We've got an integrator who builds finishing cells, each around one customer's site, and they want a gantry belt grinding machine to put in the middle. The work is bulky welded housings in steel, stainless and aluminium, now ground by hand. Call it 12 machines a year, mid-priced: they'll pay for uptime, not for show. They bring the control cabinet, the fence and the extraction. The site gives us 400 V three-phase at 32 A, air at 6 bar and a 125 mm extraction hose. The bay is 10 m by 8 m with 3.8 m of headroom, and all movement has to stay inside it. Keep the machine under 5.5 t.

Working length is 4,000 mm. Housings run up to 2 m by 1.6 m in plan, 300 mm to 1.5 m tall, and up to 1,000 kg. They must be roughed and finished in one clamping, and we need to get at every side without unclamping. Welded tops are never flat, so grinding pressure has to follow the surface, adjustable up to 300 N. Belt speed should be adjustable from 5 to 22 m/s, and a pass over the full length shouldn't take more than 5 s. Tall housings arrive by crane, so the clamping surface must come down to 600 mm or lower, with nothing overhead while loading. It must also rise at least 900 mm, so a fitter can deburr the low seams standing up. That lift has to suit EN 1570-1.

Belts wear out all the time. One person on the floor must be able to change one, with no ladder and without pulling bearings or shafts. If someone opens a cover, the belts have to stop within 2 s. There's grinding dust everywhere, so plan for it.

---

**What the housings ask for**

The belt must meet work tops from 300 mm to 1.5 m above the clamping surface, over 4 m. The heaviest case is lifting 1,000 kg from the lowest position. The belt unit hangs in front of its columns, so its weight also twists its supports. Twelve machines a year pay for no moulds or castings.

**Getting work and belts together**

1. **Fixed portal, moving table.** A travelling portal would drag the belts, extraction hose and most cables along. I anchor the portal and run the table on floor rails, with 4,554 mm of travel. At the front stop a 2 x 1.6 m housing clears the belt unit by over 0.5 m even while turning, so the crane has free access.

2. **Both the belts and the table move vertically.** With a table lift of 1 m alone and belts at 2,145 mm, a 300 mm part would reach only 510 + 1,000 + 300 = 1,810 mm. So the belt unit travels 1,500 mm, with the belts 745 to 2,245 mm above the floor. At the bottom the channel lids are about 1,450 mm high, which puts belt changes within reach from the floor. The table lift then serves loading and hand work.

3. **Two belts on one spindle.** One belt would mean a change between grits; two complete units would double the drive. Two 100 mm belts run 125 mm apart, and the pressing tool shifts between them.

4. **Everything inside the loop is held from behind.** Pulleys and rollers overhang toward the operator, so an endless belt slides off sideways. The price is bending in the 35 mm spindle: about 0.8 kN per belt at 205 and 80 mm gives about 230 N m, or 55 MPa.

**Pressing on a surface that isn't flat**

5. **A travelling roller, not a 4 m platen.** A platen would touch only the high spots. Two 25 mm air cylinders pull a rubber-covered roller onto the belt's back with 2 x 247 = 494 N, over 100 mm of stroke. Air sets force, not position, so beam sag matters little: 494 N at mid-span bends the 260 x 140 x 8 tube by 0.1 mm.

6. **Toothed belt for the tool's travel.** At 1 m/s a screw of 10 mm lead would turn at 6,000 rpm over 4 m. The servo gives 22 N m / 0.0318 m = 690 N, and I rate the axis at 650 N; starting about 15 kg in 0.2 s takes 75 N. Four sealed vee rollers run on a double-edged rail.

7. **Belt drive.** The 4 kW motor at 2,900 rpm, geared 1.5:1 onto 250 mm pulleys, gives 25 m/s and 158 N of pull. At a grinding coefficient of 0.5 that supports 316 N of pressure continuously. The tension cylinder's 754 N puts about 440 N in the belt. With 135 degrees of wrap and friction of 0.3, slip starts near 220 N, or about 195 N at full speed, where the belt's own inertia takes 57 N of its tension.

8. **Bent housing floors.** With the tool at its left end and fully down, the belt slopes below a straight floor. The floors fall 24 mm toward their inner ends and leave about 8 mm at the tightest point.

**Carrying an overhung belt unit**

9. **Two screws, two servos.** A cross shaft would have to span over 6 m. Instead each column has a 40 x 10 ball screw and a braked gear motor, good for 16 kN. The unit weighs about 950 kg, or 9.3 kN. The controller must stop on skew.

10. **Rails and columns.** The offset, about 0.45 m, loads each guide block sideways with 9.3 x 0.45 / 2 / 0.316 / 2 = 3.3 kN, against a 49.5 kN rating. Columns are 300 x 120 x 10 tube, deep side along the overhang. Pleated covers keep dust off rails and screws.

**Lifting from almost flat**

11. **Scissors with two rams.** Upright columns would stand in the way of turning work. Folded scissors keep the platter at 510 mm, but start at 5.2 degrees, where the deck rises 8.2 mm per millimetre of ram. Load, deck, turntable and half the arms make about 19 kN, so the rams need 156 kN. Two 80 mm bores at 180 bar give 181 kN.

12. **Arms.** S355 plate, 25 thick, sees about 165 MPa beside the ram tube. The 30 mm gap between arms leaves room for a finger. Safety edges run under the deck's rim, and two pins block the raised table for service.

13. **Turntable.** A slewing ring gives access to every side. A 1,000 kg housing with its mass in the walls has, with the platter, about 1,000 kg m² of inertia; reaching 30 degrees/s in 2 s takes 260 N m of the 550 available.

14. **Table drive.** About 2.6 t started to 0.16 m/s in 1 s takes 0.4 kN, plus about 0.5 kN of rolling drag. The motor gives 4.1 kN, but dry wheels slip near 1.8 kN. The encoder therefore sits on the undriven axle.

**Making twelve a year**

- Frames: sawn tube and laser-cut plate, welded. Rail seats are milled and scissor bores reamed after welding, because welding moves them.
- Guards: folded sheet, powder coated. The long belt channels are sawn from cold-formed channel.
- Pulleys and rollers: turned aluminium, to keep the spinning mass low. Shafts and wheels: C45. Scissor pins: 42CrMo4.
- Bought: motors, screws, guides, cylinders, slewing ring, power pack, chains, switches and abrasive belts.

**Cables and hoses**

- One chain feeds the belt unit from behind the right column, one feeds the tool and one the trolley.
- Both lift motors are fed through the top beam.
- The stop button has its own cable to the cabinet.

**Assembly and service**

1. Lay and level the floor rails; set trolley, rams, scissors, deck, ring and platter.
2. Stand the columns. Their feet's mounts are only 180 mm apart, so two slanting props on each column, clamped on above the rail seats and anchored to the floor, keep it from falling sideways until the top beam joins them. Fit the profile rails and their blocks.
3. Fit the screws, shimming their housings until the screws lie parallel to the rails; add saddles and top beam.
4. Hoist the belt beam between the saddles, shim and bolt it.
5. Fit carriage, tool, spindle, rollers and tensioners; lay the belts; close the guards.
6. Fit covers, lift chain and pendant; anchor the machine; test the stops.

To change a belt, run the table out, lower the unit, open doors and lids, and release the air tension. A key through the right housing's side reaches the tracking screws.

**Check against the brief**

- Working length 4,000 mm: met, but the tool travels just that, from buffer to buffer; narrower buffers must leave it room to stop.
- Work height: met, 235 to 1,735 mm. Plan size: met for turning, 2.56 m between belt housings 4.86 m apart; missed for feet set wider than the 1,450 mm platter, which need cross bars that aren't in the model yet.
- 1,000 kg: not shown yet. The rams have 15% in hand, but friction in pins and seals comes out of that and is to be worked out; lift at full load to be tested.
- Rough and finish in one clamping, all sides: met, as the tool shifts 125 mm between belts and the ring turns the clamped work.
- Pressure 300 N: met, 494 N available. Above about 316 N the belt motor can overload.
- Belt speed: 25 m/s met. At 5 m/s the motor runs near 10 Hz, and 300 N of pressure takes 150 of its 158 N. A fan on its shaft would turn at a fifth of its speed there, so the motor has a separately driven one; heating to be tested. Only 8 N is left for bearing drag and a higher grinding coefficient; motor current at 300 N to be tested.
- Full pass: met, about 4.2 s.
- Clamping surface 510 mm, lift 1,000 mm: met.
- EN 1570-1: edges and gaps provided, but a platter turned across the deck overhangs it by 300 mm a side, beyond the edges. Protection there is to be worked out; conformity to be tested.
- Belt change from the floor: met, with 13 kg lids at about 1,450 mm and no shaft or bearing to pull.
- Stop in 2 s: 0.39 kg m² x 200 rad/s / 60 N m = 1.3 s; to be tested.
- Bay: met, about 8.6 x 7.1 m with pendant arm and work swung out; height 3.4 m.
- Mass: met on an estimate of 4,550 kg.
- Supply: met, 10.5 kW installed against 22 kVA.
- Dust: missed so far. The lower belt run throws dust to the right, so both housings have a 125 mm spout. The right one is in the floor, as a hose on that housing's side would have under 80 mm to the pendant's arm. Both branch off the same hose. The air for each is to be worked out: shared evenly, it runs half as fast in each branch and can drop its dust. Capture to be tested. Steel sparks can light aluminium dust: the manual has housings, belt channels, hoses and dust collector cleaned between the metals, and the integrator's extraction must be built for both.
- Mid-range price: not costed.
- Uptime: not shown. The front spindle bearing carries about 3.1 kN; rated at 25.7 kN, it lasts about 4,800 h at 25 m/s. The buyer must say how many hours a year it runs.

Weak spots: the lift screws have no mechanical link, and the belt unit's full travel is free only once tall work has left the portal. Belts and table could knock a housing loose, and keeping them apart is missed: it needs an interlock, and how that senses the work's height is to be worked out.

The model below has no interlock yet, and the air for its two spouts isn't settled. I hold back its release for both, and for the other points left open above.

design.py (build123d, millimetres) builds the pieces and their assembly, and ends with product, the parts list, where each made piece names the folder of its shop programs. Its other words: bodies: what moves as one, the first standing still; joins: how the copies of a body hold; joints: a tree, each at 0 in the pose drawn; flexible: thin and springy; stops: copies that meet at the end of a range; loops: pins that close a linkage; couples: gears, screws, belts and cables; cables: drawn only; order: each copy with the way it comes from, and how far; show: about six seconds of the product at work; stands: false if it is held, hung or bolted down; mounted: what a wall, door or bench holds; prop: only held or worked on; slings: cloth or cord fast to two bodies; bends: pressed aside as the other moves; carries: the load of its use; yearly: how many are made in a year; spec: the ratings, loads, sizes and flows of such a product; drives: what moves each axis; tools: tool points with their payload. Part 1 of 8:

FILE: design.py
"""Portal twin-belt grinder, 4,000 mm working length, with scissor table and turntable."""

import math

from build123d import *


X, Y, Z = Vector(1, 0, 0), Vector(0, 1, 0), Vector(0, 0, 1)
PM = (-1, 1)
CUT = Mode.SUBTRACT
CLEAR = {3: 3.4, 4: 4.5, 5: 5.5, 6: 6.6, 8: 9, 10: 11, 12: 13.5, 14: 15.5, 16: 17.5}
PITCH = {3: 0.5, 4: 0.7, 5: 0.8, 6: 1, 8: 1.25, 10: 1.5, 12: 1.75, 16: 2, 20: 2.5, 24: 3}
TAP_DRILL = {3: 2.5, 4: 3.3, 5: 4.2, 6: 5, 8: 6.8, 10: 8.5, 12: 10.2, 16: 14, 20: 17.5, 24: 21}
SHEET = 2  # guards and boxes
VENT = 6  # in tubes that welding closes
NUT_HOLE = 6  # in sheet, under a weld nut M5
OUTLET = 40  # cable holes that take a grommet
SEAT_PRESS = {28: 0.025, 62: 0.045}  # of outer rings of these sizes in aluminium, R7: they stay tight to 60 K over the room
RING_PRESS, BUSH_PRESS = 0.01, 0.04  # of inner rings on their axles, k5, and of wrapped bushes in their bores

# ---- Portal
COL_X, COL_W, COL_D, COL_WALL = 3340, 120, 300, 10
FACE_X, OUT_X = COL_X - COL_W / 2, COL_X + COL_W / 2
BASE_Z, TOP_Z, TOP_H = 85, 3400, 150
CORNER_T = 12
CORNER_OUTLINE = [(-12, -14), (-360, -14), (-360, -150), (-135, -375), (-12, -375)]  # from the portal's outer top corner
CORNER_ON_BEAM = [(x, z) for x in (-345, -275, -205) for z in (-40, -75, -110)]
CORNER_ON_COLUMN = [(x, z) for x in (-90, -60, -30) for z in (-205, -280, -355)]
CORNER_SPARE, CORNER_SPARE_PITCH = (-95, -75), (96, 48)  # second seat for the pendant arm
STRIP_T, STRIP_R, FLANGE_T = 10, 15, 15
FOOT_W, FOOT_WEB, FOOT_L = 120, 20, 1190
FOOT_LINE = [(FLANGE_T, 335), (90, 335), (390, 135), (FOOT_L, 135)]  # middle of the top strip: out from the column, up from the sole
FOOT_BOLTS, FOOT_PADS = [(s * 38, z) for s in PM for z in (55, 137, 219)], (345, 1145)
RIG_W, RIG_WEB, RIG_Y = 80, 12, 100
RIG_LINE = [(FLANGE_T, 895), (300, 895), (615, 205), (615, STRIP_T)]
RIG_BOLTS, RIG_PADS = [(s * 26, z) for s in PM for z in (60, 320, 580, 840)], (240, 540)
PAD_L, PAD_W, PAD_T, PAD_SCREW = 240, 130, 20, 90
DUCT_W, DUCT_H, DUCT_Y, DUCT_Z = 90, 50, 15, (130, 3210)
DUCT_SCREWS = (400, 1100, 1900, 2500, 3100)
DUCT_CHAIN_Z, DUCT_AIR_Z, DUCT_OUTLET, DUCT_OUTLET_AT = 1740, 620, 50, (16, 1735)
INLET_X, INLET_Y, INLET_W, INLET_H = (3500, 4110), -105, 110, 60
FEED_X, FEED_Y, FEED_W, FEED_H, FEED_WALL = (1850, 3380), -90, 60, 40, 3
ANCHOR_HOLE, FLOOR_LUG, FEED_LUGS, INLET_LUGS = 11, (40, 45, 8), (1900, 3200), (3540, 4040)  # for floor anchors M10
AIR_AT = (240, 675)  # service unit on the side outrigger

# ---- Z axis: rails, screws and saddles lie inside the pleated covers
Z_RANGE = (-1400, 100)
SADDLE_Z, SADDLE_H, SADDLE_W, SADDLE_T = 2415, 430, 260, 20
GUIDE_Y, GUIDE_PAD_W, GUIDE_PAD_H = 78, 40, 30
GUIDE_RAIL_W, GUIDE_SHOULDER, GUIDE_BAR_H = 34, 3, 35  # the rail lies against a milled shoulder; height of the bar as welded on
BLOCK_H, BLOCK_L, BLOCK_W, BLOCK_PITCH, BLOCK_Z = 55, 112, 70, 50, 158  # profile rail, size 35
GUIDE_Z = (SADDLE_Z - BLOCK_Z - BLOCK_L / 2 + Z_RANGE[0], SADDLE_Z + BLOCK_Z + BLOCK_L / 2 + Z_RANGE[1])
GUIDE_L, GUIDE_MID = GUIDE_Z[1] - GUIDE_Z[0], sum(GUIDE_Z) / 2
GUIDE_SCREWS = [80 * (k - 11.5) for k in range(24)]
BUFFER = 40
SADDLE_OFF = GUIDE_PAD_H + BLOCK_H  # from the column to the saddle
BLOCK_SCREWS = [(a * GUIDE_Y + b * BLOCK_PITCH / 2, c * BLOCK_Z + d * BLOCK_PITCH / 2) for a in PM for b in PM for c in PM for d in PM]
SCREW_OFF, SCREW_D, SCREW_LEAD, SCREW_Z = 45, 40, 10, (750, 3093)
NUT_D, NUT_BLOCK_H = 63, 60  # ball nut, DIN 69051
NUT_SCREWS = [(39 * math.sin(math.radians(a)), 39 * math.cos(math.radians(a))) for a in (15, 45, 135, 165, 195, 225, 315, 345)]
NUT_BLOCK_SCREWS = [(a * 45, b * 15) for a in PM for b in PM]
HOUSE_L, HOUSE_W, HOUSE_H, HOUSE_SEAT, HOUSE_BORE = 90, 170, 60, 32, 54
HOUSE_FIT = 62 - 0.02  # N7, in steel
HOUSE_TOPS = (SCREW_Z[0], SCREW_Z[1] + HOUSE_SEAT)
HOUSE_BOLTS = [(a * 48, z) for a in PM for z in (-15, -45)]
LIFT_MOTOR_SCREWS, LIFT_PLATE_T = [(a * 30, b * 70) for a in PM for b in PM], 20
LIFT_PLUG_X, LIFT_PLUG_Y = 2900, 80
PLEAT_W, PLEAT_D, PLEAT_FOLD, PLEAT_SHUT, PLEAT_ENDS = 250, 130, 20, 4, (125, 3140)
PLEAT_SCREW_Y, PLEAT_TAB = 112, 22
JOINT_BOLTS = [(a * 113, z) for a in PM for z in (-60, -20, 20, 60)]
COVER_SCREWS = (-150, 150)

# ---- Belt unit
BEAM_Y, BEAM_D, BEAM_H, BEAM_Z, BEAM_WALL, BEAM_X = -400, 140, 260, 2350, 8, (-2620, 2980)
BEAM_TOP, BEAM_MID, BEAM_BACK = BEAM_Z + BEAM_H / 2, BEAM_Y + BEAM_D / 2, BEAM_Y + BEAM_D
MOTOR_OUTLET, LOOP_X, LOOP_Y, TOOL_OUTLET, TENSION_OUTLET = -2540, (3100, 2900), -50, (-260, 2408), (2160, 2430)  # cable holes
BLUE_OUTLET, AIR_OUTLET, CAP_HOLE = (-480, 2695), -50, 60
REAR_S, REAR_Z, JOINT_T = 180, 2390, 20
SHIM_T = 3  # chosen at assembly, to take up the welded beam's length and to line up the ball screws
REAR_X = (2290, FACE_X - SADDLE_OFF - SADDLE_T - SHIM_T - JOINT_T)
TIE_W, TIE_H, TIE_X = 240, 140, 2425
TIE_HOLE_Z, TIE_HOLES = 2375, (60, 72, 90)  # cable way through beam and stub, and the hand hole in line with it
ROOF_T, ROOF_Y, BAR_S = 5, (-680, -300), 80
CASE_X, CASE_Z, CASE_Y, CASE_T, DOOR_T = (2430, 2970), (2125, 2610), -716, 3, 3
BACK_T, END_T, END_Z = 15, 10, (2165, 2560)
BACK_Y = BEAM_Y - BACK_T
CASE_SCREW_X, FLOOR_SCREW_X = (2500, 2700, 2900), (2700, 2800, 2900)
FLOOR_BEND_X, FLOOR_DROP = 2660, 24  # the floor falls away under the belt, which the tool presses down
HINGE_Z, HINGE_OFF, HINGE_SCREW, HINGE_PITCH = (2195, 2545), 7, 27, 30
HINGE_X, HINGE_Y = CASE_X[1] + HINGE_OFF, CASE_Y - 1 - DOOR_T - HINGE_OFF
DOOR_Y = CASE_Y - 1 - DOOR_T
LATCH_X, LATCH_Z = 2470, (2252, 2500)
STRIP_SCREWS, STRIP_Z = [2480 + 150 * k for k in range(4)], 2160
STRIP_MID = sum(STRIP_SCREWS) / len(STRIP_SCREWS)
SWITCH_X, SWITCH_Y, SWITCH_PITCH = 2890, -698, 50
ACTUATOR_Z, ACTUATOR_T, ACTUATOR_PITCH = 2598, 7, 22
SPOUT_D, SPOUT_AT, SPOUT_TILT, SPOUT_L = 125, (-620, 2215), 20, 220
FLOOR_SPOUT = (2880, -578)  # the right housing's, x and y: on its side, the hose would run into the pendant's arm
BELT_W, BELT_T, BELT_Y = 100, 1, (-640, -515)
BELT_STEP = BELT_Y[1] - BELT_Y[0]
PULLEY_D, PULLEY_W, PULLEY_WEB, PULLEY_X, PULLEY_Z, LAGGING = 250, 104, 40, 2760, 2271, 3
ROLLER_D, ROLLER_X, ROLLER_Z, APEX_Z = 100, 2620, 2520, 2772
IDLER = (30, 62, 16)  # ball bearing 6206
STACK_Y = (BELT_Y[0] - PULLEY_W / 2, BELT_Y[1] + PULLEY_W / 2)
SLOPE = math.degrees(math.atan2(APEX_Z - ROLLER_Z, ROLLER_X))
CHANNEL_W, TRAY_Z, TRAY_H, LID_H = 300, 31, 28, 20
TRAY_U, LID_L, CATCH_U, CATCH_PITCH = (75, 2520), 2425, (670, 1860), 22
TRAY_SCREWS, TRAY_SCREW_Z = (88, 116, 2460, 2500), 46
TAB_U, HANDLE_U, HANDLE_PITCH = (300, 2125), (860, 1560), 120  # tabs that centre a lid on its channel, and its handles
LID_SWITCH_X, LID_MAGNET_U, LID_SWITCH_FOOT = 2441, 2413, 3
PROP_S, PROP_L, PROP_U = 20, 280, (102, 2480)  # arms under the channels
LAMP_U, LAMP_L = 520, 700
POST_S, SHELF_Z, SHELF_T, SHELF_W = 50, 2680, 10, 100
HOOD_SCREWS = [(s * 36, y) for s in PM for y in (-560, -470)]
SPINDLE_D, KEY_W, KEY_H, KEY_SEAT, KEY_ROOM = 35, 10, 8, 5, 3.3  # parallel key, DIN 6885
KEYS = {20: (6, 2.8), 28: (8, 3.3), SPINDLE_D: (KEY_W, KEY_ROOM)}  # shaft: width, and depth in the hub
UNIT_PITCH, UNIT_L = 92, 44  # flanged bearing unit UCF207
MOTOR_TEETH, SPINDLE_TEETH, DRIVE_PITCH, DRIVE_W, DRIVE_Y = 32, 48, 8, 30, -218  # HTD 8M
MOTOR_Z, MOTOR_SPIGOT, MOTOR_PCD = 2750.6, 110, 130  # IEC 100 B14; the height suits a belt 1,280 long
MOTOR_RING, MOTOR_WASHER, MOTOR_SLIDE = 4, 4, 8  # the motor slides up and down to tighten its belt
MOTOR_SCREWS = [(a * MOTOR_PCD / 8 ** 0.5, b * MOTOR_PCD / 8 ** 0.5) for a in PM for b in PM]
GUARD_W, GUARD_D, GUARD_Z, GUARD_SCREWS = 170, 60, (2190, 2840), [(s * 100, z) for s in PM for z in (2350, 2650)]
SHROUD_X, SHROUD_GAP, SHROUD_SCREWS = (-2825, -2595), 20, [(-2607, s * 35) for s in PM]  # guard round the spindle, between the plates
TENSION_Z, TENSION_ROD, TENSION_RANGE, YOKE_X, YOKE_T, CHEEK_T = 2340, 80, (-25, 75), 2485, 15, 6
TRUNNION, TRACKING, CHEEK_SCREWS = 20, 2, (-35, 35)  # a screw moves the outer end of each tension axle so far either way: 1 degree of steering
TRACK_LUG, TRACK_LUG_X = (12, 13, 30), 30
BUSH_PITCH, TENSION_PITCH = 30.4, 38  # flanged ball bush LMK20L; cylinder ISO 15552
CAP_T, CAP_Y, CAP_Z = 10, (-452, BEAM_BACK), (2165, 2600)
BLUE_BOX, BLUE_AT = (340, 240, 490), (BEAM_X[1] + CAP_T, -360, 2525)  # width, depth, height
BLUE_SCREWS = [(x, z) for x in (-70, 80) for z in (-210, 50)]
BOARD, BOARD_AT, BOARD_HOLES = (100, 70, 1.6), (0, 165), [(a * 45, b * 30) for a in PM for b in PM]
VALVES_AT, VALVE_SCREWS, TERMINALS_AT, TERMINAL_SCREWS = (0, -10), 60, (0, -100), 70
EARTH_Z, BLUE_EARTH, GREY_EARTH, LID_EARTH = 105, (-20, -215), -40, (-95, -30)  # earth screws on column, beam cap, junction box and its lid
INLET_EARTH, FEED_EARTH = 20, 3100  # and on the floor ducts
BLUE_FITTINGS = [(x + s * pitch, z) for (x, z), pitch in ((VALVES_AT, VALVE_SCREWS), (TERMINALS_AT, TERMINAL_SCREWS)) for s in PM]
AIR_BOX, AIR_BOX_AT = (250, 120, 280), (2672, -520, CASE_Z[1] + 140)
AIR_BOX_SCREWS = [(a * 90, y) for a in PM for y in (-30, -90)]
GAUGES, KNOBS, AIR_SWITCH, AIR_BOX_EYE = [(-55, 85), (55, 85)], [(-55, 10), (55, 10)], (55, -65), (102, 10)
LIP, LIP_SCREW, RIM = 22, 13, 13  # returns of the boxes, and the rim beside their openings
SEAL, SEAL_FREE = 2, 3  # foam gaskets under the lids, as squeezed and as sold

# ---- X axis and tool
TOOL_X, X_TRAVEL, X_LEFT = -340, 4000, -2080
X_RANGE = (X_LEFT - TOOL_X, X_LEFT + X_TRAVEL - TOOL_X)
RAIL_Z, RAIL_H, RAIL_T, RAIL_X, RAIL_OFF = 2340, 70, 16, (-2335, 2075), 40
RAIL_Y = BEAM_Y - RAIL_OFF - RAIL_T / 2
CARRIAGE_W, CARRIAGE_T, CARRIAGE_Y, CARRIAGE_H = 220, 12, -462, 170
RAIL_FIRST = X_LEFT - CARRIAGE_W / 2 - BUFFER / 2
RAIL_SCREWS = [RAIL_FIRST + k * (X_TRAVEL + CARRIAGE_W + BUFFER) / 20 for k in range(21)]
VEE_R, VEE_X = 22, 85
VEE_AT = [(a * VEE_X, b * (RAIL_H / 2 + VEE_R)) for a in PM for b in PM]
X_PULLEYS, X_TEETH, X_PITCH, X_BELT_W, X_BELT_T, X_BELT_Y = (-2375, 2130), 20, 10, 32, 2, -420  # AT10
X_TIP = X_TEETH * X_PITCH / math.pi / 2 - 0.9
X_MOTOR_SCREWS = [(a * 25, b * 25) for a in PM for b in PM]
CLAMP_SCREWS, CLAMP_Z = (-20, 20), 44.5
TROUGH_X, GLIDE_X, TROUGH_Z, TROUGH_W, TROUGH_H, TROUGH_T = (-200, 2000), (-2160, -320), 2396, 37, 35, 2.5
TROUGH_SCREWS, GLIDE_SCREWS, TROUGH_SCREW_Z = [-50 + 400 * k for k in range(6)], [-440 - 400 * k for k in range(5)], 25
X_CHAIN, X_CHAIN_Y, X_CHAIN_FIXED, X_CHAIN_LOOP = (30, 15, 29, 30, 1.5, 3), BEAM_Y - TROUGH_W / 2, -150, 830  # width, height, radius, pitch, wall, screws
GLIDE_Z = TROUGH_Z + X_CHAIN[1]
ANGLE_SCREWS = [(x, z + TROUGH_SCREW_Z) for row, z in ((TROUGH_SCREWS, TROUGH_Z), (GLIDE_SCREWS, GLIDE_Z)) for x in row]
X_CHAIN_Z = TROUGH_Z + TROUGH_T + X_CHAIN[1] / 2 + X_CHAIN[2]
POST_SCREWS, POST_SCREW_Z = (-14, 14), 70
SHIFT_Z, SHIFT_ROD_X, SHIFT_ROD_D, TIE_T = 2307, 56, 20, 8
BODY_W, BODY_D, BODY_H, TOP_T, SLIDER_D = 150, 60, 70, 10, 25
BODY_SCREWS = [(a * SHIFT_ROD_X, b * 20) for a in PM for b in PM]
SHIFT_L = CARRIAGE_Y - CARRIAGE_T - BELT_Y[0] + BODY_D / 2
PRESS_RANGE, PRESS_ROD_X, PRESS_ROD_D, PRESS_X, PRESS_PITCH = (-60, 40), 29, 16, 96, 26  # cylinders ISO 21287
PRESS_BUSH = (24, 30)  # compact ball bush KH 1630
ROD_PRESS = 0.04  # of the shift rods in the carriage
TOP_PLATE_Z = SHIFT_Z + BODY_H / 2
BRIDGE_Z, FORK_Z = TOP_PLATE_Z + TOP_T - PRESS_RANGE[0], SHIFT_Z - BODY_H / 2 - PRESS_RANGE[1]
FORK_T, FORK_GAP, CONTACT_D, CONTACT_W, TYRE_T = 5, 84, 70, 80, 6
CONTACT_Z = PULLEY_Z - PULLEY_D / 2 + CONTACT_D / 2
CONTACT_BEARING = (12, 28, 8)  # ball bearing 6001
LEVER_D, LEVER_OUT, LEVER_R, LEVER_ANGLE, LEVER_END = 12, 70, 25, 50, 45

# ---- Chain to the belt unit
Z_CHAIN, Z_CHAIN_X, Z_CHAIN_LOW, Z_CHAIN_ENDS = (75, 35, 350, 55, 1.5, 5), 3630, 1465, (1680, 2250)
HANGER_T, HANGER_SCREWS = 8, [(a * 30, DUCT_CHAIN_Z + b * 22) for a in PM for b in PM]
Z_CHAIN_Y = COL_D / 2 + HANGER_T + Z_CHAIN[1] / 2 + Z_CHAIN[2]
ARM_X, ARM_Z, ARM_W, ARM_H = 3025, 2360, 50, 80
ARM_Y = Z_CHAIN_Y + Z_CHAIN[2] + Z_CHAIN[1] / 2
CHAIN_SCREWS = (12, 36)  # from a chain's end

# ---- Pendant
SWING_AT, SWING_ANGLE, SWING_L, SWING_S = (COL_X, -220, 2300), -5, 1570, 60
WALL_Z, WALL_SCREWS = 2165, [(a * 40, b * 45) for a in PM for b in PM]
SOCKET, SOCKET_SCREW = 45, 20
PENDANT, PENDANT_TOP, PENDANT_ANGLE = (400, 120, 345), 1410, 10
COUPLING_H, COUPLING_SCREWS = 70, [(a * 32, b * 32) for a in PM for b in PM]
PANEL, PANEL_CUT, PANEL_AT = (330, 241), (310, 221), (0, 30)  # 12 inch touch panel
PANEL_SCREWS = [(a * 160, b * 80) for a in PM for b in PM]
BUTTON_HOLE, BUTTON_Z, STOP_X = 22.5, -124, -167
BUTTON_X, TWIN_BUTTONS = [-131 + 30 * k for k in range(11)], 4
BOW_D, BOW_W, BOW_DROP, BOW_R = 12, 340, 95, 25
DOUBLER, DOUBLER_HOLE = (380, 90, 6), 32

# ---- Floor rails and trolley
GAUGE, TRACK_Y, TRACK_L = 2800, (-3470, 2780), 3125  # each rail in two lengths
TRACK_W, TRACK_T, TRACK_Z, TRACK_BAR, TRACK_STOP = 100, 10, 20, 30, (110, 80)
TRACK_FEET = [(s * 37, 740 * k) for s in PM for k in range(-2, 3)]
TRACK_ANCHORS = [(x, y + math.copysign(60, x)) for x, y in TRACK_FEET]  # beside each foot
Y_SWITCH, Y_SWITCH_AT, Y_CAM_L = (40, 118), (30, 101), 100  # limit switch on the right wheel beam, and its cams
Y_SWITCH_SCREWS, Y_SWITCH_FOOT = (0, 40), 6
TABLE_Y, WHEEL_D, WHEEL_Y, WHEEL_HUB = -40, 130, 540, 80
AXLE_Z = TRACK_Z + TRACK_T + TRACK_BAR + WHEEL_D / 2
SIDE_W, SIDE_H, SIDE_WALL, SIDE_TOP, SIDE_L, SIDE_CAP = 100, 150, 8, 225, 1400, 8
SIDE_IN, SIDE_OUT = (GAUGE - SIDE_W) / 2, (GAUGE + SIDE_W) / 2
BUMPER_L, BUMPER_Z = 30, 95
SIDE_OUTLET = (-80, 175)  # cable hole
Y_NOSE = SIDE_L / 2 + SIDE_CAP + BUMPER_L
Y_RANGE = (TRACK_Y[0] + TRACK_STOP[0] + Y_NOSE - TABLE_Y, TRACK_Y[1] - TRACK_STOP[0] - Y_NOSE - TABLE_Y)
OVAL_PITCH, OVAL_T = 130, 14  # flanged bearing unit UCFL207
CROSS_Y, CROSS_Z, CROSS = 595, 160, (120, 55, 7)
SILL_Y, SILL_W, SILL_H, SILL_WALL = 465, 60, 180, 8
SILL_IN, SILL_LOW = SILL_Y - SILL_W / 2, SIDE_TOP - SILL_H
BOSS_D, BOSS_L = 60, 25  # second bearing of each wheel
GEAR_X, GEAR_W, GEAR_COLLAR, TORQUE_AT = 1500, 120, 24, (WHEEL_Y - 115, 105)
CORD_X, CORD_Y, CORD_Z, CORD_SWITCH_Y = 1660, 800, 121, -200  # the cord runs ahead of the buffers, and over the rail stops
CORD_ARM_Z, CORD_ARM_T, CORD_ROOT = 95, 12, 680
SHELF_Y, Y_SHELF_T, Y_SHELF_SCREWS = (-400, -320), 8, [(GAUGE / 2 + s * 25, y) for s in PM for y in (-380, -340)]
GREY_BOX, GREY_AT = (260, 80, 156), (1530, -530, SIDE_TOP - 78)
ENTRY, ENTRY_CUT, ENTRY_Y, ENTRY_PITCH = (58, 147, 17), (36, 112), -38, 18  # cable entry plate on a 24-pole connector's cut-out
ENTRY_SCREWS = [(a * 16, b * 65) for a in PM for b in PM]
GREY_SCREWS = [(a * 90, y) for a in PM for y in (-22, -58)]
Y_CHAIN, Y_CHAIN_X, Y_CHAIN_FIXED, Y_CHAIN_LOOP, ANCHOR_T = (80, 30, 114, 50, 1.5, 4), 1750, 0, 1470, 5
Y_CHAIN_Z = ANCHOR_T + Y_CHAIN[1] / 2 + Y_CHAIN[2]

# ---- Scissors: hidden under the lowered deck
LIFT, ARM_HALF, ARM_T, ARM_END, ARM_MID = 1000, 1105, 25, 42, 65
PIN_D, BUSH_D, LUG_T, LUG_R, PLAY = 35, 39, 20, 42, 1
TRACK_ROLLER, STUD_D, STUD_L = 62, 24, 49.5  # stud track roller KR 62
WAY, WAY_X, WAY_PLAY, WAY_STRIP = (82.5, 40, 10), (505, 1120), 3, 80  # channel that a track roller runs in
PIVOT_LOW, PIVOT_HIGH = 164, 365
ARM_ANGLE = math.degrees(math.asin((PIVOT_HIGH - PIVOT_LOW) / 2 / ARM_HALF))
ARM_RAISED = math.degrees(math.asin((PIVOT_HIGH - PIVOT_LOW + LIFT) / 2 / ARM_HALF))
PIVOT_X, PIVOT_MID = ARM_HALF * math.cos(math.radians(ARM_ANGLE)), (PIVOT_LOW + PIVOT_HIGH) / 2
OUTER_Y = SILL_IN - WAY[1] - WAY_PLAY - ARM_T / 2
ARM_GAP, BUSH_FLANGE = 30, 2  # a finger's room between the arms, EN 1570-1
INNER_Y = OUTER_Y - ARM_T - ARM_GAP
ARM_BOSS_L = ARM_GAP - BUSH_FLANGE - 0.5
PIN_HEAD, KEEPER_R, EYE_BEARING = 66, 26, 55  # a screw through each pivot pin's head keeps it from turning; spherical bearing GE 35
PROP_X, PROP_D, PROP_OUT = sum(WAY_X) / 2, 20, 24  # service pins drop through the lower channels, behind the rollers of the raised table
REST_S = 40
LUG_OFF = (ARM_T + LUG_T) / 2 + PLAY
RAM_Y, RAM_FOOT, RAM_EYE, RAM_TUBE_U, RAM_TUBE_S = 200, (-390, 110), (305, 40), 420, 100
THRUST_X, THRUST_W, THRUST_H = -520, 120, 100
PIVOT_TUBE_X, PIVOT_TUBE_S, BRACE_U, BRACE_S = -1200, 80, 900, 70
PACK_X, PACK_Z, PACK_T, PACK_SCREWS = 1150, 65, 8, [(a * 105, b * 60) for a in PM for b in PM]


def ram_eye(angle):
    """Where the rams' rod eyes lie, x and z, with the inner arms at this angle."""
    eye = Vector(ARM_HALF + RAM_EYE[0], RAM_EYE[1]).rotate(Axis.Z, angle)
    return Vector(eye.X - PIVOT_X, eye.Y + PIVOT_LOW)


RAM = ram_eye(ARM_ANGLE) - Vector(*RAM_FOOT)
RAM_ANGLE = math.degrees(math.atan2(RAM.Y, RAM.X))
RAM_STROKE = (ram_eye(ARM_RAISED) - Vector(*RAM_FOOT)).length - RAM.length

# ---- Deck and turntable
DECK_L, DECK_W, DECK_Z, DECK_TUBE, DECK_T = 4000, 1400, 430, (60, 120, 4), 4
DECK_IN = DECK_W / 2 - DECK_TUBE[0]
DECK_UNDER = DECK_Z - 5 - DECK_T
JOIST_S, JOIST_X = 50, (480, 1230, 1600)
WELL_X = JOIST_X[0] - JOIST_S / 2
RING_Z, RING_PLATE_T, RING_H = 420, 15, 60
RING_IN, RING_OUT, RING_SCREWS = 450, 545, 12  # bolt circles
MODULE, RING_TEETH, PINION_TEETH, PINION_W, PINION_Z, PINION_BORE, BACKLASH = 5, 120, 20, 40, 424, 35, 0.3
PINION_X = -MODULE * (RING_TEETH + PINION_TEETH) / 2
C_MOTOR_SCREWS = [(a * 30, b * 45) for a in PM for b in PM]
PLATTER, PLATTER_GRID = (2000, 1450, 30), [(200 * i + 100, 200 * j) for i in range(-5, 5) for j in range(-3, 4)]  # M12 grid
PLATTER_TOP = RING_Z + RING_H + PLATTER[2]
END_STRIP, END_BAR_D, END_BAR_L, END_BAR_Z, END_BAR_SCREWS = (12, 80), 40, 2000, 505, (-560, -280, 0, 280, 560)
END_STRIP_Z, END_STRIP_SCREWS, END_STRIP_SCREW_Z = 395, (-510, -240, 240, 510), 412
DECK_VALVE = (680, 360)
EDGE_W, EDGE_H, EDGE_IN, EDGE_RAIL, EDGE_SLOT = 25, 30, 20, 3, 6  # safety edge under the deck's rim, EN 1570-1
EDGE_SIDE_SCREWS, EDGE_END_SCREWS = [s * x for s in PM for x in (300, 1000, 1850)], [s * y for s in PM for y in (200, 580)]
EDGE_X, EDGE_Y, EDGE_Z = DECK_L / 2 - EDGE_IN, DECK_W / 2 - EDGE_IN, DECK_Z - DECK_TUBE[1]
WORK, WORK_AT, WORK_LEGS = (1650, 1340, 1460), (-45, 70), 130


# ---------------------------------------------------------------- features


def block(x0, x1, y0, y1, z0, z1, mode=Mode.ADD):
    with Locations(((x0 + x1) / 2, (y0 + y1) / 2, (z0 + z1) / 2)):
        Box(abs(x1 - x0), abs(y1 - y0), abs(z1 - z0), mode=mode)


def seats(spots, way):
    """A place at each spot, with its z axis along way."""
    return [Plane(spot, z_dir=way).location for spot in spots]


def rods(d, spots, way, length, mode=Mode.ADD):
    with Locations(*seats(spots, way)):
        Cylinder(d / 2, length, align=(Align.CENTER, Align.CENTER, Align.MIN), mode=mode)


def rod(d, start, way, length, mode=Mode.ADD):
    rods(d, [start], way, length, mode)


def holes(d, spots, way, depth):
    rods(d, spots, way, depth, CUT)


def sunk_holes(m, spots, way, depth):
    """Clearance holes with the countersink of ISO 10642."""
    holes(CLEAR[m], spots, way, depth)
    with Locations(*seats(spots, way)):
        Cone(1.12 * m, m / 2, 0.62 * m, align=(Align.CENTER, Align.CENTER, Align.MIN), mode=CUT)


def blind_taps(m, spots, way, depth):
    """Threads of that depth, with the core hole three pitches deeper."""
    core, reach = TAP_DRILL[m], depth + 3 * PITCH[m]
    holes(m, spots, way, depth)
    holes(core, spots, way, reach)
    with Locations(*seats([Vector(spot) + way * reach for spot in spots], way)):
        Cone(core / 2, 0, 0.3 * core, align=(Align.CENTER, Align.CENTER, Align.MIN), mode=CUT)


def prism(sketch, axis, a, b, mode=Mode.ADD):
    """Extrudes from a to b along "x" (the sketch lies in y, z), "y" (x, z) or "z" (x, y)."""
    plane = {"x": Plane.YZ.offset(min(a, b)), "y": Plane.XZ.offset(-max(a, b)), "z": Plane.XY.offset(min(a, b))}[axis]
    extrude(plane * sketch, amount=abs(b - a), dir=plane.z_dir, mode=mode)


def turned(profile, mode=Mode.ADD):
    """Revolves the (radius, z) profile about z."""
    revolve(Plane.XZ * outline(profile), Axis.Z, mode=mode)


def outline(points, radii=None):
    """A polygon; radii rounds all its corners, or those that it names by number."""
    radii = radii if isinstance(radii, dict) else dict.fromkeys(range(len(points)), radii) if radii else {}
    with BuildSketch() as sketch:
        Polygon(*points, align=None)
        for k, radius in radii.items():
            fillet(sketch.vertices().sort_by_distance((*points[k], 0))[0], radius)
    return sketch.sketch


def rounded(w, h, r, at=(0, 0)):
    with BuildSketch() as sketch:
        with Locations(at):
            RectangleRounded(w, h, r)
    return sketch.sketch


def disc(d):
    with BuildSketch() as sketch:
        Circle(d / 2)
    return sketch.sketch


def slot(length, width, at, angle=0):
    with BuildSketch() as sketch:
        with Locations(at):
            SlotOverall(length, width, rotation=angle)
    return sketch.sketch


def hexagon(flats):
    with BuildSketch() as sketch:
        RegularPolygon(flats / 2, 6, major_radius=False)
    return sketch.sketch


def box_section(w, h, wall, at=(0, 0)):
    """Rectangular tube, EN 10210: outer corners of 1.5 walls."""
    with BuildSketch() as sketch:
        with Locations(at):
            RectangleRounded(w, h, 1.5 * wall)
            RectangleRounded(w - 2 * wall, h - 2 * wall, 0.5 * wall, mode=CUT)
    return sketch.sketch


def channel_section(w, h, wall):
    return outline([(-w / 2, 0), (w / 2, 0), (w / 2, h), (w / 2 - wall, h), (w / 2 - wall, wall), (wall - w / 2, wall), (wall - w / 2, h), (-w / 2, h)])


def folded(line, t, r):
    """The section of a strip of thickness t, bent at radius r inside, round its middle line."""
    points = [Vector(*p) for p in line]
    runs = [(b - a).normalized() for a, b in zip(points, points[1:])]
    pairs = list(zip([runs[0], *runs], [*runs, runs[-1]]))
    shifts = [Z.cross(a + b) * (t / 2 / (1 + a.dot(b))) for a, b in pairs]
    rim = [p + s for p, s in zip(points, shifts)] + [p - s for p, s in zip(points, shifts)][::-1]
    radii = {}
    for k, (a, b) in list(enumerate(pairs))[1:-1]:
        radii[k], radii[len(rim) - 1 - k] = (r, r + t) if a.cross(b).Z > 0 else (r + t, r)
    return outline([(p.X, p.Y) for p in rim], radii)


def hull(circles, grow=0):
    """The outline round circles (u, v, radius) that are listed counter-clockwise."""
    centres, radii = [Vector(u, v) for u, v, _ in circles], [r + grow for *_, r in circles]
    normals = []
    for k, here in enumerate(centres):
        run = centres[(k + 1) % len(centres)] - here
        normals.append(run.normalized().rotate(Axis.Z, -math.degrees(math.acos((radii[k] - radii[(k + 1) % len(radii)]) / run.length))))
    with BuildSketch() as sketch:
        with BuildLine():
            for k, (here, r) in enumerate(zip(centres, radii)):
                after = (k + 1) % len(centres)
                TangentArc(here + normals[k - 1] * r, here + normals[k] * r, tangent=Z.cross(normals[k - 1]))
                Line(here + normals[k] * r, centres[after] + normals[k] * radii[after])
        make_face()
    return sketch.sketch


def polar(radius, angle):
    return radius * math.cos(math.radians(angle)), radius * math.sin(math.radians(angle))


def bolt_circle(d, count):
    return [polar(d / 2, 360 * (k + 0.5) / count) for k in range(count)]


def gear(teeth, backlash):
    """Involute teeth of 20 degrees, one of them on +x."""
    pitch = MODULE * teeth / 2
    base, root, tip = pitch * math.cos(math.radians(20)), pitch - 1.25 * MODULE, pitch + MODULE
    roll = lambda r: math.sqrt(max(r * r / base / base - 1, 0))
    half = lambda r: math.degrees((math.pi * MODULE / 2 - backlash) / 2 / pitch + roll(pitch) - math.atan(roll(pitch)) - roll(r) + math.atan(roll(r)))
    start = max(base, root)
    with BuildSketch() as sketch:
        with BuildLine():
            for k in range(teeth):
                at = lambda r, side, k=k: polar(r, 360 * k / teeth + side * half(r))
                for side in PM:
                    ThreePointArc(at(start, side), at((start + tip) / 2, side), at(tip, side))
                    if start > root:
                        Line(at(root, side), at(start, side))
                Line(at(tip, -1), at(tip, 1))
                Line(at(root, 1), at(root, -1, k + 1))
        make_face()
        if start > root:
            fillet([corner for corner in sketch.vertices() if math.hypot(corner.X, corner.Y) < root + 0.01], 0.55 * MODULE)
    return sketch.sketch


def keyway(d, z0, z1):
    """The hub's keyway, on +x."""
    width, room = KEYS[d]
    block(0, d / 2 + room, -width / 2, width / 2, z0, z1, CUT)


def fitted_key(d, z, length):
    """The key that a bought shaft comes with."""
    width, room = KEYS[d]
    prism(slot(length, width, (0, z), 90), "x", 0, d / 2 + room - 0.3)


def key_seats(d, spots, length):
    for z in spots:
        prism(slot(length, KEY_W, (0, z), 90), "x", d / 2 - KEY_SEAT, d / 2, CUT)


def tube(axis, w, h, wall, length, vent=False):
    """A length of rectangular tube about the origin."""
    with BuildPart() as part:
        prism(box_section(w, h, wall), axis, -length / 2, length / 2)
        if vent:
            holes(VENT, [(0, 0, -h / 2)], Z, wall)
    return part.part


def bar(x, y, z):
    with BuildPart() as part:
        Box(x, y, z)
    return part.part


def sleeve(bore, d, length):
    with BuildPart() as part:
        rod(d, (0, 0, 0), Z, length)
        holes(bore, [(0, 0, 0)], Z, length)
    return part.part


def box_body(size):
    """Back, top and bottom of a box, with returns for its lid. The origin is the middle of the back, and it opens toward -y."""
    w, d, h = size
    y, z = 1.5 * SHEET - d, (h - SHEET) / 2
    prism(folded([(y, h / 2 - LIP), (y, z), (-SHEET / 2, z), (-SHEET / 2, -z), (y, -z), (y, LIP - h / 2)], SHEET, SHEET), "x", SHEET + 2 - w / 2, w / 2 - SHEET - 2)
    holes(NUT_HOLE, lid_screws(size), Y, 2 * SHEET)


def box_lid(size):
    w, d, h = size
    x, y = (w - SHEET) / 2, SHEET / 2 - d
    prism(folded([(-x, 0), (-x, y), (x, y), (x, 0)], SHEET, SHEET), "z", -h / 2, h / 2)
    holes(CLEAR[5], lid_screws(size), Y, SHEET)


def lid_screws(size):
    w, d, h = size
    return [(a * (w / 2 - 20), -d, b * (h / 2 - LIP_SCREW)) for a in PM for b in PM]


def frame_section(size):
    w, d, _ = size
    x, y = (w - SHEET) / 2, 1.5 * SHEET + SEAL - d
    return folded([(-x, 0), (-x, y), (x, y), (x, 0)], SHEET, SHEET)


def box_opening(size):
    return rounded(size[0] - 2 * RIM, size[2] - 2 * LIP, 4)


def sealed_back(size):
    """Back, top and bottom of a dust-tight box. Its frame is seam welded on all round; the origin is that of box_body."""
    w, d, h = size
    y, z = 2 * SHEET + SEAL - d, (h - SHEET) / 2
    prism(folded([(y, z), (-SHEET / 2, z), (-SHEET / 2, -z), (y, -z)], SHEET, SHEET), "x", SHEET - w / 2, w / 2 - SHEET)
    prism(frame_section(size), "z", -h / 2, h / 2, CUT)


def sealed_frame(size):
    """Both sides, and the flat rim that the lid's gasket bears on."""
    _, d, h = size
    prism(frame_section(size), "z", -h / 2, h / 2)
    prism(box_opening(size), "y", -d, 2 * SHEET + SEAL - d, CUT)
    holes(NUT_HOLE, lid_screws(size), Y, 2 * SHEET + SEAL)


def sealed_lid(size):
    w, d, h = size
    prism(rounded(w, h, 4), "y", -d, SHEET - d)
    holes(CLEAR[5], lid_screws(size), Y, SHEET)


def lid_gasket(size):
    w, d, h = size
    with BuildPart() as part:
        prism(rounded(w - 4 * SHEET, h - SHEET, 3), "y", SHEET - d, SHEET + SEAL_FREE - d)
        prism(box_opening(size), "y", SHEET - d, SHEET + SEAL_FREE - d, CUT)
        holes(CLEAR[5], lid_screws(size), Y, SHEET + SEAL_FREE)
    return part.part


# ---------------------------------------------------------------- portal


def column(side):
    """side is 1 on the right. The origin lies on the floor, under the column's axis."""
    inner, outer, front = -side * COL_W / 2, side * COL_W / 2, -COL_D / 2
    with BuildPart() as part:
        prism(box_section(COL_W, COL_D, COL_WALL), "z", BASE_Z, TOP_Z - TOP_H)
        for s in PM:
            holes(10, [(outer + side * x, s * COL_D / 2, TOP_Z + z) for x, z in CORNER_ON_COLUMN], Y * -s, COL_WALL)
        holes(10, [(x, front, BASE_Z + z) for x, z in FOOT_BOLTS], Y, COL_WALL)
        holes(10, [(x, -front, BASE_Z + z) for x, z in RIG_BOLTS], -Y, COL_WALL)
        holes(10, [(inner, y, top + z) for top in HOUSE_TOPS for y, z in HOUSE_BOLTS], X * side, COL_WALL)
        holes(5, [(inner, s * PLEAT_SCREW_Y, z) for s in PM for z in PLEAT_ON_COLUMN], X * side, COL_WALL)
        if side > 0:
            holes(10, [(outer, RIG_Y + y, BASE_Z + z) for y, z in RIG_BOLTS], -X, COL_WALL)
            holes(6, [(outer, DUCT_Y, z) for z in DUCT_SCREWS], -X, COL_WALL)
            holes(8, [(x, -front, z) for x, z in HANGER_SCREWS], -Y, COL_WALL)
            holes(8, [(x, front, WALL_Z + z) for x, z in WALL_SCREWS], Y, COL_WALL)
            holes(5, [(outer, DUCT_Y, EARTH_Z)], -X, COL_WALL)
            holes(30, [(0, front, WALL_Z)], Y, COL_WALL)
            holes(30, [(outer, DUCT_Y - 22, WALL_Z)], -X, COL_WALL)
    return part.part


PLEAT_ON_COLUMN = (PLEAT_ENDS[0] - PLEAT_TAB / 2, PLEAT_ENDS[1] + PLEAT_TAB / 2)
PLEAT_ON_SADDLE = [(a * 30, b * (SADDLE_H - PLEAT_TAB) / 2) for b in PM for a in PM]


def make_right_column():
    return column(1)


def make_left_column():
    return column(-1)


def make_top_beam():
    """Half of the beam, from its outer top corner; two lengths are butt welded"""
    with BuildPart() as part:
        prism(box_section(COL_D, TOP_H, COL_WALL, (0, -TOP_H / 2)), "x", -OUT_X, 0)
        for s in PM:
            holes(10, [(x, s * COL_D / 2, z) for x, z in CORNER_ON_BEAM], Y * -s, COL_WALL)
        holes(OUTLET, [(LIFT_PLUG_X - OUT_X, LIFT_PLUG_Y, -TOP_H)], Z, COL_WALL)
    return part.part


def make_corner_plate():
    x, z = CORNER_SPARE
    with BuildPart() as part:
        prism(outline(CORNER_OUTLINE, 6), "y", 0, CORNER_T)
        holes(CLEAR[10], [(u, 0, v) for u, v in CORNER_ON_BEAM + CORNER_ON_COLUMN], Y, CORNER_T)
        holes(26, [(x, 0, z)], Y, CORNER_T)
        holes(8, [(x + a * CORNER_SPARE_PITCH[0] / 2, 0, z + b * CORNER_SPARE_PITCH[1] / 2) for a in PM for b in PM], Y, CORNER_T)
    return part.part


# Feet and outriggers are welded I-sections. They run along +x from the column's face, with the sole on z = 0.
def top_strip(line, width):
    with BuildPart() as part:
        prism(folded(line, STRIP_T, STRIP_R), "y", -width / 2, width / 2)
    return part.part


def web(line, t):
    corners = [(FLANGE_T, STRIP_T), *line] + [(line[-1][0], STRIP_T)] * (line[-1][1] > STRIP_T)
    with BuildPart() as part:
        prism(outline(corners, dict.fromkeys((2, 3), STRIP_R + STRIP_T / 2)), "y", -t / 2, t / 2)
        prism(folded(line, STRIP_T, STRIP_R), "y", -t, t, CUT)
    return part.part


def sole(end, width):
    with BuildPart() as part:
        block(FLANGE_T, end, -width / 2, width / 2, 0, STRIP_T)
    return part.part


def flange(line, width, bolts):
    with BuildPart() as part:
        block(0, FLANGE_T, -width / 2, width / 2, 0, line[0][1] + STRIP_T / 2)
        holes(CLEAR[10], [(0, y, z) for y, z in bolts], X, FLANGE_T)
    return part.part


def make_foot_strip():
    return top_strip(FOOT_LINE, FOOT_W)


def make_foot_web():
    return web(FOOT_LINE, FOOT_WEB)


def make_foot_sole():
    return sole(FOOT_L, FOOT_W)


def make_foot_flange():
    return flange(FOOT_LINE, FOOT_W, FOOT_BOLTS)


def make_foot_cap():
    with BuildPart() as part:
        block(0, STRIP_T, -FOOT_W / 2, FOOT_W / 2, 0, FOOT_LINE[-1][1] + STRIP_T / 2)
    return part.part


def make_outrigger_strip():
    return top_strip(RIG_LINE, RIG_W)


def make_outrigger_web():
    with BuildPart() as part:
        add(web(RIG_LINE, RIG_WEB))
        holes(6, [(AIR_AT[0] + s * 30, -RIG_WEB / 2, AIR_AT[1] + 35) for s in PM], Y, RIG_WEB)
    return part.part


def make_outrigger_sole():
    return sole(RIG_LINE[-1][0] + STRIP_T / 2, RIG_W)


def make_outrigger_flange():
    return flange(RIG_LINE, RIG_W, RIG_BOLTS)


def make_levelling_pad():
    with BuildPart() as part:
        prism(rounded(PAD_W, PAD_L, 6), "z", -PAD_T, 0)
        holes(16, [(0, s * PAD_SCREW, 0) for s in PM], -Z, PAD_T)
    return part.part


def make_column_duct():
    with BuildPart() as part:
        prism(box_section(DUCT_H, DUCT_W, SHEET, (DUCT_H / 2, 0)), "z", *DUCT_Z)
        holes(7.5, [(0, 0, z) for z in DUCT_SCREWS], X, SHEET)
        holes(13, [(DUCT_H, 0, z) for z in DUCT_SCREWS], -X, SHEET)  # for screw and key
        holes(30, [(0, -22, WALL_Z)], X, SHEET)
        holes(DUCT_OUTLET, [(DUCT_H, *DUCT_OUTLET_AT)], -X, SHEET)
        holes(26, [(DUCT_H, 28, DUCT_AIR_Z)], -X, SHEET)
    return part.part


def make_inlet_duct():
    with BuildPart() as part:
        prism(box_section(INLET_W, INLET_H, SHEET, (0, INLET_H / 2)), "x", 0, INLET_X[1] - INLET_X[0])
        holes(CLEAR[5], [(INLET_X[1] - INLET_X[0] - 15, s * 35, INLET_H) for s in PM] + [(INLET_EARTH, 0, INLET_H)], -Z, SHEET)
    return part.part


def make_feed_duct():
    with BuildPart() as part:
        add(tube("x", FEED_W, FEED_H, FEED_WALL, FEED_X[1] - FEED_X[0]))
        holes(5, [(FEED_EARTH - sum(FEED_X) / 2, 0, FEED_H / 2)], -Z, FEED_WALL)
    return part.part


def make_floor_lug():
    w, d, t = FLOOR_LUG
    with BuildPart() as part:
        prism(outline([(-w / 2, 0), (w / 2, 0), (w / 2, d), (-w / 2, d)], {2: 8, 3: 8}), "z", 0, t)
        holes(ANCHOR_HOLE, [(0, d - w / 2, 0)], Z, t)
    return part.part


def make_chain_anchor():
    """Floor plate at the feed duct's end, with the table chain's fixed end."""
    with BuildPart() as part:
        block(-50, FEED_X[0] - Y_CHAIN_X - 5, FEED_Y - 60, Y_CHAIN_FIXED + 60, 0, ANCHOR_T)
        holes(ANCHOR_HOLE, [(-25, FEED_Y - 35, 0), (70, Y_CHAIN_FIXED + 35, 0)], Z, ANCHOR_T)
        holes(Y_CHAIN[5], [(0, Y_CHAIN_FIXED + u, 0) for u in CHAIN_SCREWS], Z, ANCHOR_T)
    return part.part


def make_chain_bracket():
    x, w = Z_CHAIN_X - COL_X, Z_CHAIN[0] / 2 + 3
    low, high, drop = DUCT_CHAIN_Z - 40, DUCT_CHAIN_Z + 40, Z_CHAIN_ENDS[0] - 75
    with BuildPart() as part:
        prism(outline([(-50, low), (x - w, low), (x - w, drop), (x + w, drop), (x + w, high), (-50, high)], 5), "y", 0, HANGER_T)
        holes(CLEAR[8], [(u, 0, z) for u, z in HANGER_SCREWS], Y, HANGER_T)
        holes(5, [(x, 0, Z_CHAIN_ENDS[0] - u) for u in CHAIN_SCREWS], Y, HANGER_T)
        prism(rounded(62, 50, 12, (x, DUCT_CHAIN_Z)), "y", 0, HANGER_T, CUT)
    return part.part


# ---------------------------------------------------------------- Z axis, drawn for the right column: -x is inboard


def make_guide_pad():
    """Seat, shoulder and threads of a column's two pads are cut in one set-up, after welding."""
    with BuildPart() as part:
        block(-GUIDE_PAD_H, 0, -GUIDE_PAD_W / 2, GUIDE_PAD_W / 2, -GUIDE_L / 2 - BUFFER, GUIDE_L / 2 + BUFFER)
        block(-GUIDE_PAD_H - GUIDE_SHOULDER, -GUIDE_PAD_H, GUIDE_RAIL_W / 2, GUIDE_PAD_W / 2, BUFFER - GUIDE_L / 2, GUIDE_L / 2 - BUFFER)
        blind_taps(8, [(-GUIDE_PAD_H, 0, z) for z in GUIDE_SCREWS + [s * (GUIDE_L + BUFFER) / 2 for s in PM]], X, 18)
    return part.part


def make_saddle():
    with BuildPart() as part:
        block(-SADDLE_T, 0, -SADDLE_W / 2, SADDLE_W / 2, -SADDLE_H / 2, SADDLE_H / 2)
        holes(CLEAR[8], [(0, y, z) for y, z in BLOCK_SCREWS], -X, SADDLE_T)
        holes(12, [(0, y, REAR_Z - SADDLE_Z + z) for y, z in JOINT_BOLTS], -X, SADDLE_T)
        sunk_holes(10, [(-SADDLE_T, y, z) for y, z in NUT_BLOCK_SCREWS], X, SADDLE_T)
        blind_taps(5, [(-SADDLE_T, y, z) for y, z in PLEAT_ON_SADDLE], X, 11)
        for s in PM:
            blind_taps(5, [(-SADDLE_T / 2, s * SADDLE_W / 2, z) for z in COVER_SCREWS], Y * -s, 11)
    return part.part


def make_nut_block():
    face = SCREW_OFF - SADDLE_OFF
    with BuildPart() as part:
        block(face, -face, -55, 55, -NUT_BLOCK_H / 2, NUT_BLOCK_H / 2)
        holes(NUT_D, [(0, 0, NUT_BLOCK_H / 2)], -Z, NUT_BLOCK_H)
        blind_taps(8, [(x, y, -NUT_BLOCK_H / 2) for x, y in NUT_SCREWS], Z, 18)
        blind_taps(10, [(face, y, z) for y, z in NUT_BLOCK_SCREWS], X, 17)
    return part.part


def make_screw_housing():
    """Holds the screw's fixed bearing pair at the top and its floating bearing at the bottom."""
    with BuildPart() as part:
        block(SCREW_OFF - HOUSE_L, SCREW_OFF - SHIM_T, -HOUSE_W / 2, HOUSE_W / 2, -HOUSE_H, 0)
        holes(HOUSE_FIT, [(0, 0, 0)], -Z, HOUSE_SEAT)
        holes(HOUSE_BORE, [(0, 0, 0)], -Z, HOUSE_H)
        holes(CLEAR[10], [(SCREW_OFF, y, z) for y, z in HOUSE_BOLTS], -X, HOUSE_L)
        blind_taps(8, [(x, y, 0) for x, y in LIFT_MOTOR_SCREWS], -Z, 16)
    return part.part


def make_housing_shim():
    """Chosen with the nut run up to its housing, so that the screw lies parallel to the rails."""
    with BuildPart() as part:
        block(SCREW_OFF - SHIM_T, SCREW_OFF, -HOUSE_W / 2, HOUSE_W / 2, -HOUSE_H, 0)
        holes(CLEAR[10], [(SCREW_OFF, y, z) for y, z in HOUSE_BOLTS], -X, SHIM_T)
    return part.part


def make_bearing_cover():
    with BuildPart() as part:
        prism(rounded(HOUSE_L - 4, HOUSE_W, 5), "z", 0, LIFT_PLATE_T)
        holes(HOUSE_BORE, [(0, 0, 0)], Z, LIFT_PLATE_T)
        holes(CLEAR[8], [(x, y, 0) for x, y in LIFT_MOTOR_SCREWS], Z, LIFT_PLATE_T)
    return part.part


def make_saddle_cover():
    """The origin is on the saddle's edge."""
    with BuildPart() as part:
        prism(folded([(SADDLE_OFF + SADDLE_T / 2 - 3, -SHEET / 2), (-95, -SHEET / 2), (-95, 35)], SHEET, SHEET), "z", -SADDLE_H / 2, SADDLE_H / 2)
        holes(CLEAR[5], [(0, 0, z) for z in COVER_SCREWS], -Y, SHEET)
    return part.part


# ---------------------------------------------------------------- belt beam


def make_belt_beam():
    """The origin is the middle of the portal, on the beam's front face at the height of its axis."""
    rail = RAIL_Z - BEAM_Z
    with BuildPart() as part:
        prism(box_section(BEAM_D, BEAM_H, BEAM_WALL, (BEAM_D / 2, 0)), "x", *BEAM_X)
        holes(12.5, [(X_PULLEYS[0], 0, rail)], Y, BEAM_WALL)
        holes(52, [(X_PULLEYS[1], 0, rail)], Y, BEAM_WALL)
        holes(90, [(X_PULLEYS[1], BEAM_D, rail)], -Y, BEAM_WALL)
        sunk_holes(6, [(X_PULLEYS[1] + x, 0, rail + z) for x, z in X_MOTOR_SCREWS], Y, BEAM_WALL)
        holes(4, [(x, 0, z - BEAM_Z) for x, z in ANGLE_SCREWS], Y, BEAM_WALL)
        holes(OUTLET, [(x, 0, z - BEAM_Z) for x, z in (TOOL_OUTLET, TENSION_OUTLET)], Y, BEAM_WALL)
        holes(TIE_HOLES[0], [(TIE_X, BEAM_D, TIE_HOLE_Z - BEAM_Z)], -Y, BEAM_WALL)
        holes(OUTLET, [(MOTOR_OUTLET, BEAM_D / 2, BEAM_H / 2)], -Z, BEAM_WALL)
        holes(OUTLET, [(LOOP_X[1], BEAM_D / 2, -BEAM_H / 2)], Z, BEAM_WALL)
        for s in PM:
            holes(5, [(x, BEAM_D / 2 + y, s * BEAM_H / 2) for x, y in SHROUD_SCREWS], Z * -s, BEAM_WALL)
    return part.part


def make_left_beam_stub():
    return tube("x", REAR_S, REAR_S, 8, REAR_X[1] - REAR_X[0])


def make_right_beam_stub():
    mid = sum(REAR_X) / 2
    with BuildPart() as part:
        add(make_left_beam_stub())
        holes(OUTLET, [(ARM_X - mid, REAR_S / 2, ARM_Z - REAR_Z)], -Y, 8)
        for s, d in zip(PM, TIE_HOLES[1:]):
            holes(d, [(TIE_X - mid, s * REAR_S / 2, TIE_HOLE_Z - REAR_Z)], Y * -s, 8)
        holes(OUTLET, [(LOOP_X[0] - mid, LOOP_Y, -REAR_S / 2)], Z, 8)
    return part.part


def make_beam_tie():
    return tube("y", TIE_W, TIE_H, 8, -REAR_S / 2 - BEAM_BACK, vent=True)


def joint_plate(t):
    with BuildPart() as part:
        block(0, t, -SADDLE_W / 2, SADDLE_W / 2, -REAR_S / 2 - 10, REAR_S / 2 + 10)
        holes(CLEAR[12], [(0, y, z) for y, z in JOINT_BOLTS], X, t)
    return part.part


def make_beam_flange():
    return joint_plate(JOINT_T)


def make_beam_shim():
    return joint_plate(SHIM_T)


def make_beam_roof():
    return bar(2 * CASE_X[0], ROOF_Y[1] - ROOF_Y[0], ROOF_T)

def make_top_bar():
    with BuildPart() as part:
        prism(box_section(BAR_S, BAR_S, 4), "x", -CASE_X[0], CASE_X[0])
        holes(VENT, [(200, BAR_S / 2, 0)], -Y, 4)
    return part.part


def make_beam_cap():
    with BuildPart() as part:
        block(0, CAP_T, *CAP_Y, *(z - BEAM_Z for z in CAP_Z))
        holes(6, [(0, BLUE_AT[1] + y, BLUE_AT[2] + z - BEAM_Z) for y, z in BLUE_SCREWS], X, CAP_T)
        holes(28, [(0, BLUE_AT[1] + y, BLUE_AT[2] + z - BEAM_Z) for y, z in BLUE_FITTINGS], X, CAP_T)
        holes(5, [(0, BLUE_AT[1] + BLUE_EARTH[0], BLUE_AT[2] + BLUE_EARTH[1] - BEAM_Z)], X, CAP_T)
        holes(CAP_HOLE, [(0, BEAM_MID, 0)], X, CAP_T)
        prism(rounded(28, TRACK_LUG[2] + 6, 3, (CAP_Y[0], PULLEY_Z - BEAM_Z)), "x", 0, CAP_T, CUT)  # lets the rear fork out, and a key reach its tracking screw
    return part.part


def make_rail_spacer():
    with BuildPart() as part:
        block(RAIL_SCREWS[0] - 30, RAIL_X[1], -RAIL_OFF, 0, -15, 15)
        blind_taps(8, [(x, -RAIL_OFF, 0) for x in RAIL_SCREWS], Y, 22)
    return part.part


def tray_screws(side):
    """Where the channel is screwed to the apex plate and the back plate, x and z."""
    spots = [Vector(u, TRAY_SCREW_Z).rotate(Axis.Z, -SLOPE) for u in TRAY_SCREWS]
    return [(side * p.X, APEX_Z + p.Y) for p in spots]


def at_pulley(side, spots, y=0):
    """Spots of a housing (distance from the middle, height), measured from its pulley's axis."""
    return [(side * (x - PULLEY_X), y, z - PULLEY_Z) for x, z in spots]


def back_plate(side):
    """Rear wall of a pulley housing, about the pulley's axis."""
    x0, x1, z0, z1 = CASE_X[0], CASE_X[1] - CASE_T, CASE_Z[0] + CASE_T, CASE_Z[1] - CASE_T
    with BuildPart() as part:
        prism(outline([(x, z) for x, _, z in at_pulley(side, [(x0, z0), (x1, z0), (x1, z1), (x0, z1)])], 3), "y", 0, BACK_T)
        holes(CLEAR[16], at_pulley(side, [(ROLLER_X, ROLLER_Z)]), Y, BACK_T)
        holes(CLEAR[5], at_pulley(side, tray_screws(1)[2:]), Y, BACK_T)
        blind_taps(5, at_pulley(side, [(x, z1) for x in CASE_SCREW_X], BACK_T / 2), -Z, 11)
        blind_taps(5, at_pulley(side, [(x, z0) for x in FLOOR_SCREW_X], BACK_T / 2), Z, 11)
        if side < 0:
            holes(45, [(0, 0, 0)], Y, BACK_T)
            holes(12, [(a * UNIT_PITCH / 2, 0, b * UNIT_PITCH / 2) for a in PM for b in PM], Y, BACK_T)
    return part.part


def make_right_back_plate():
    return back_plate(1)
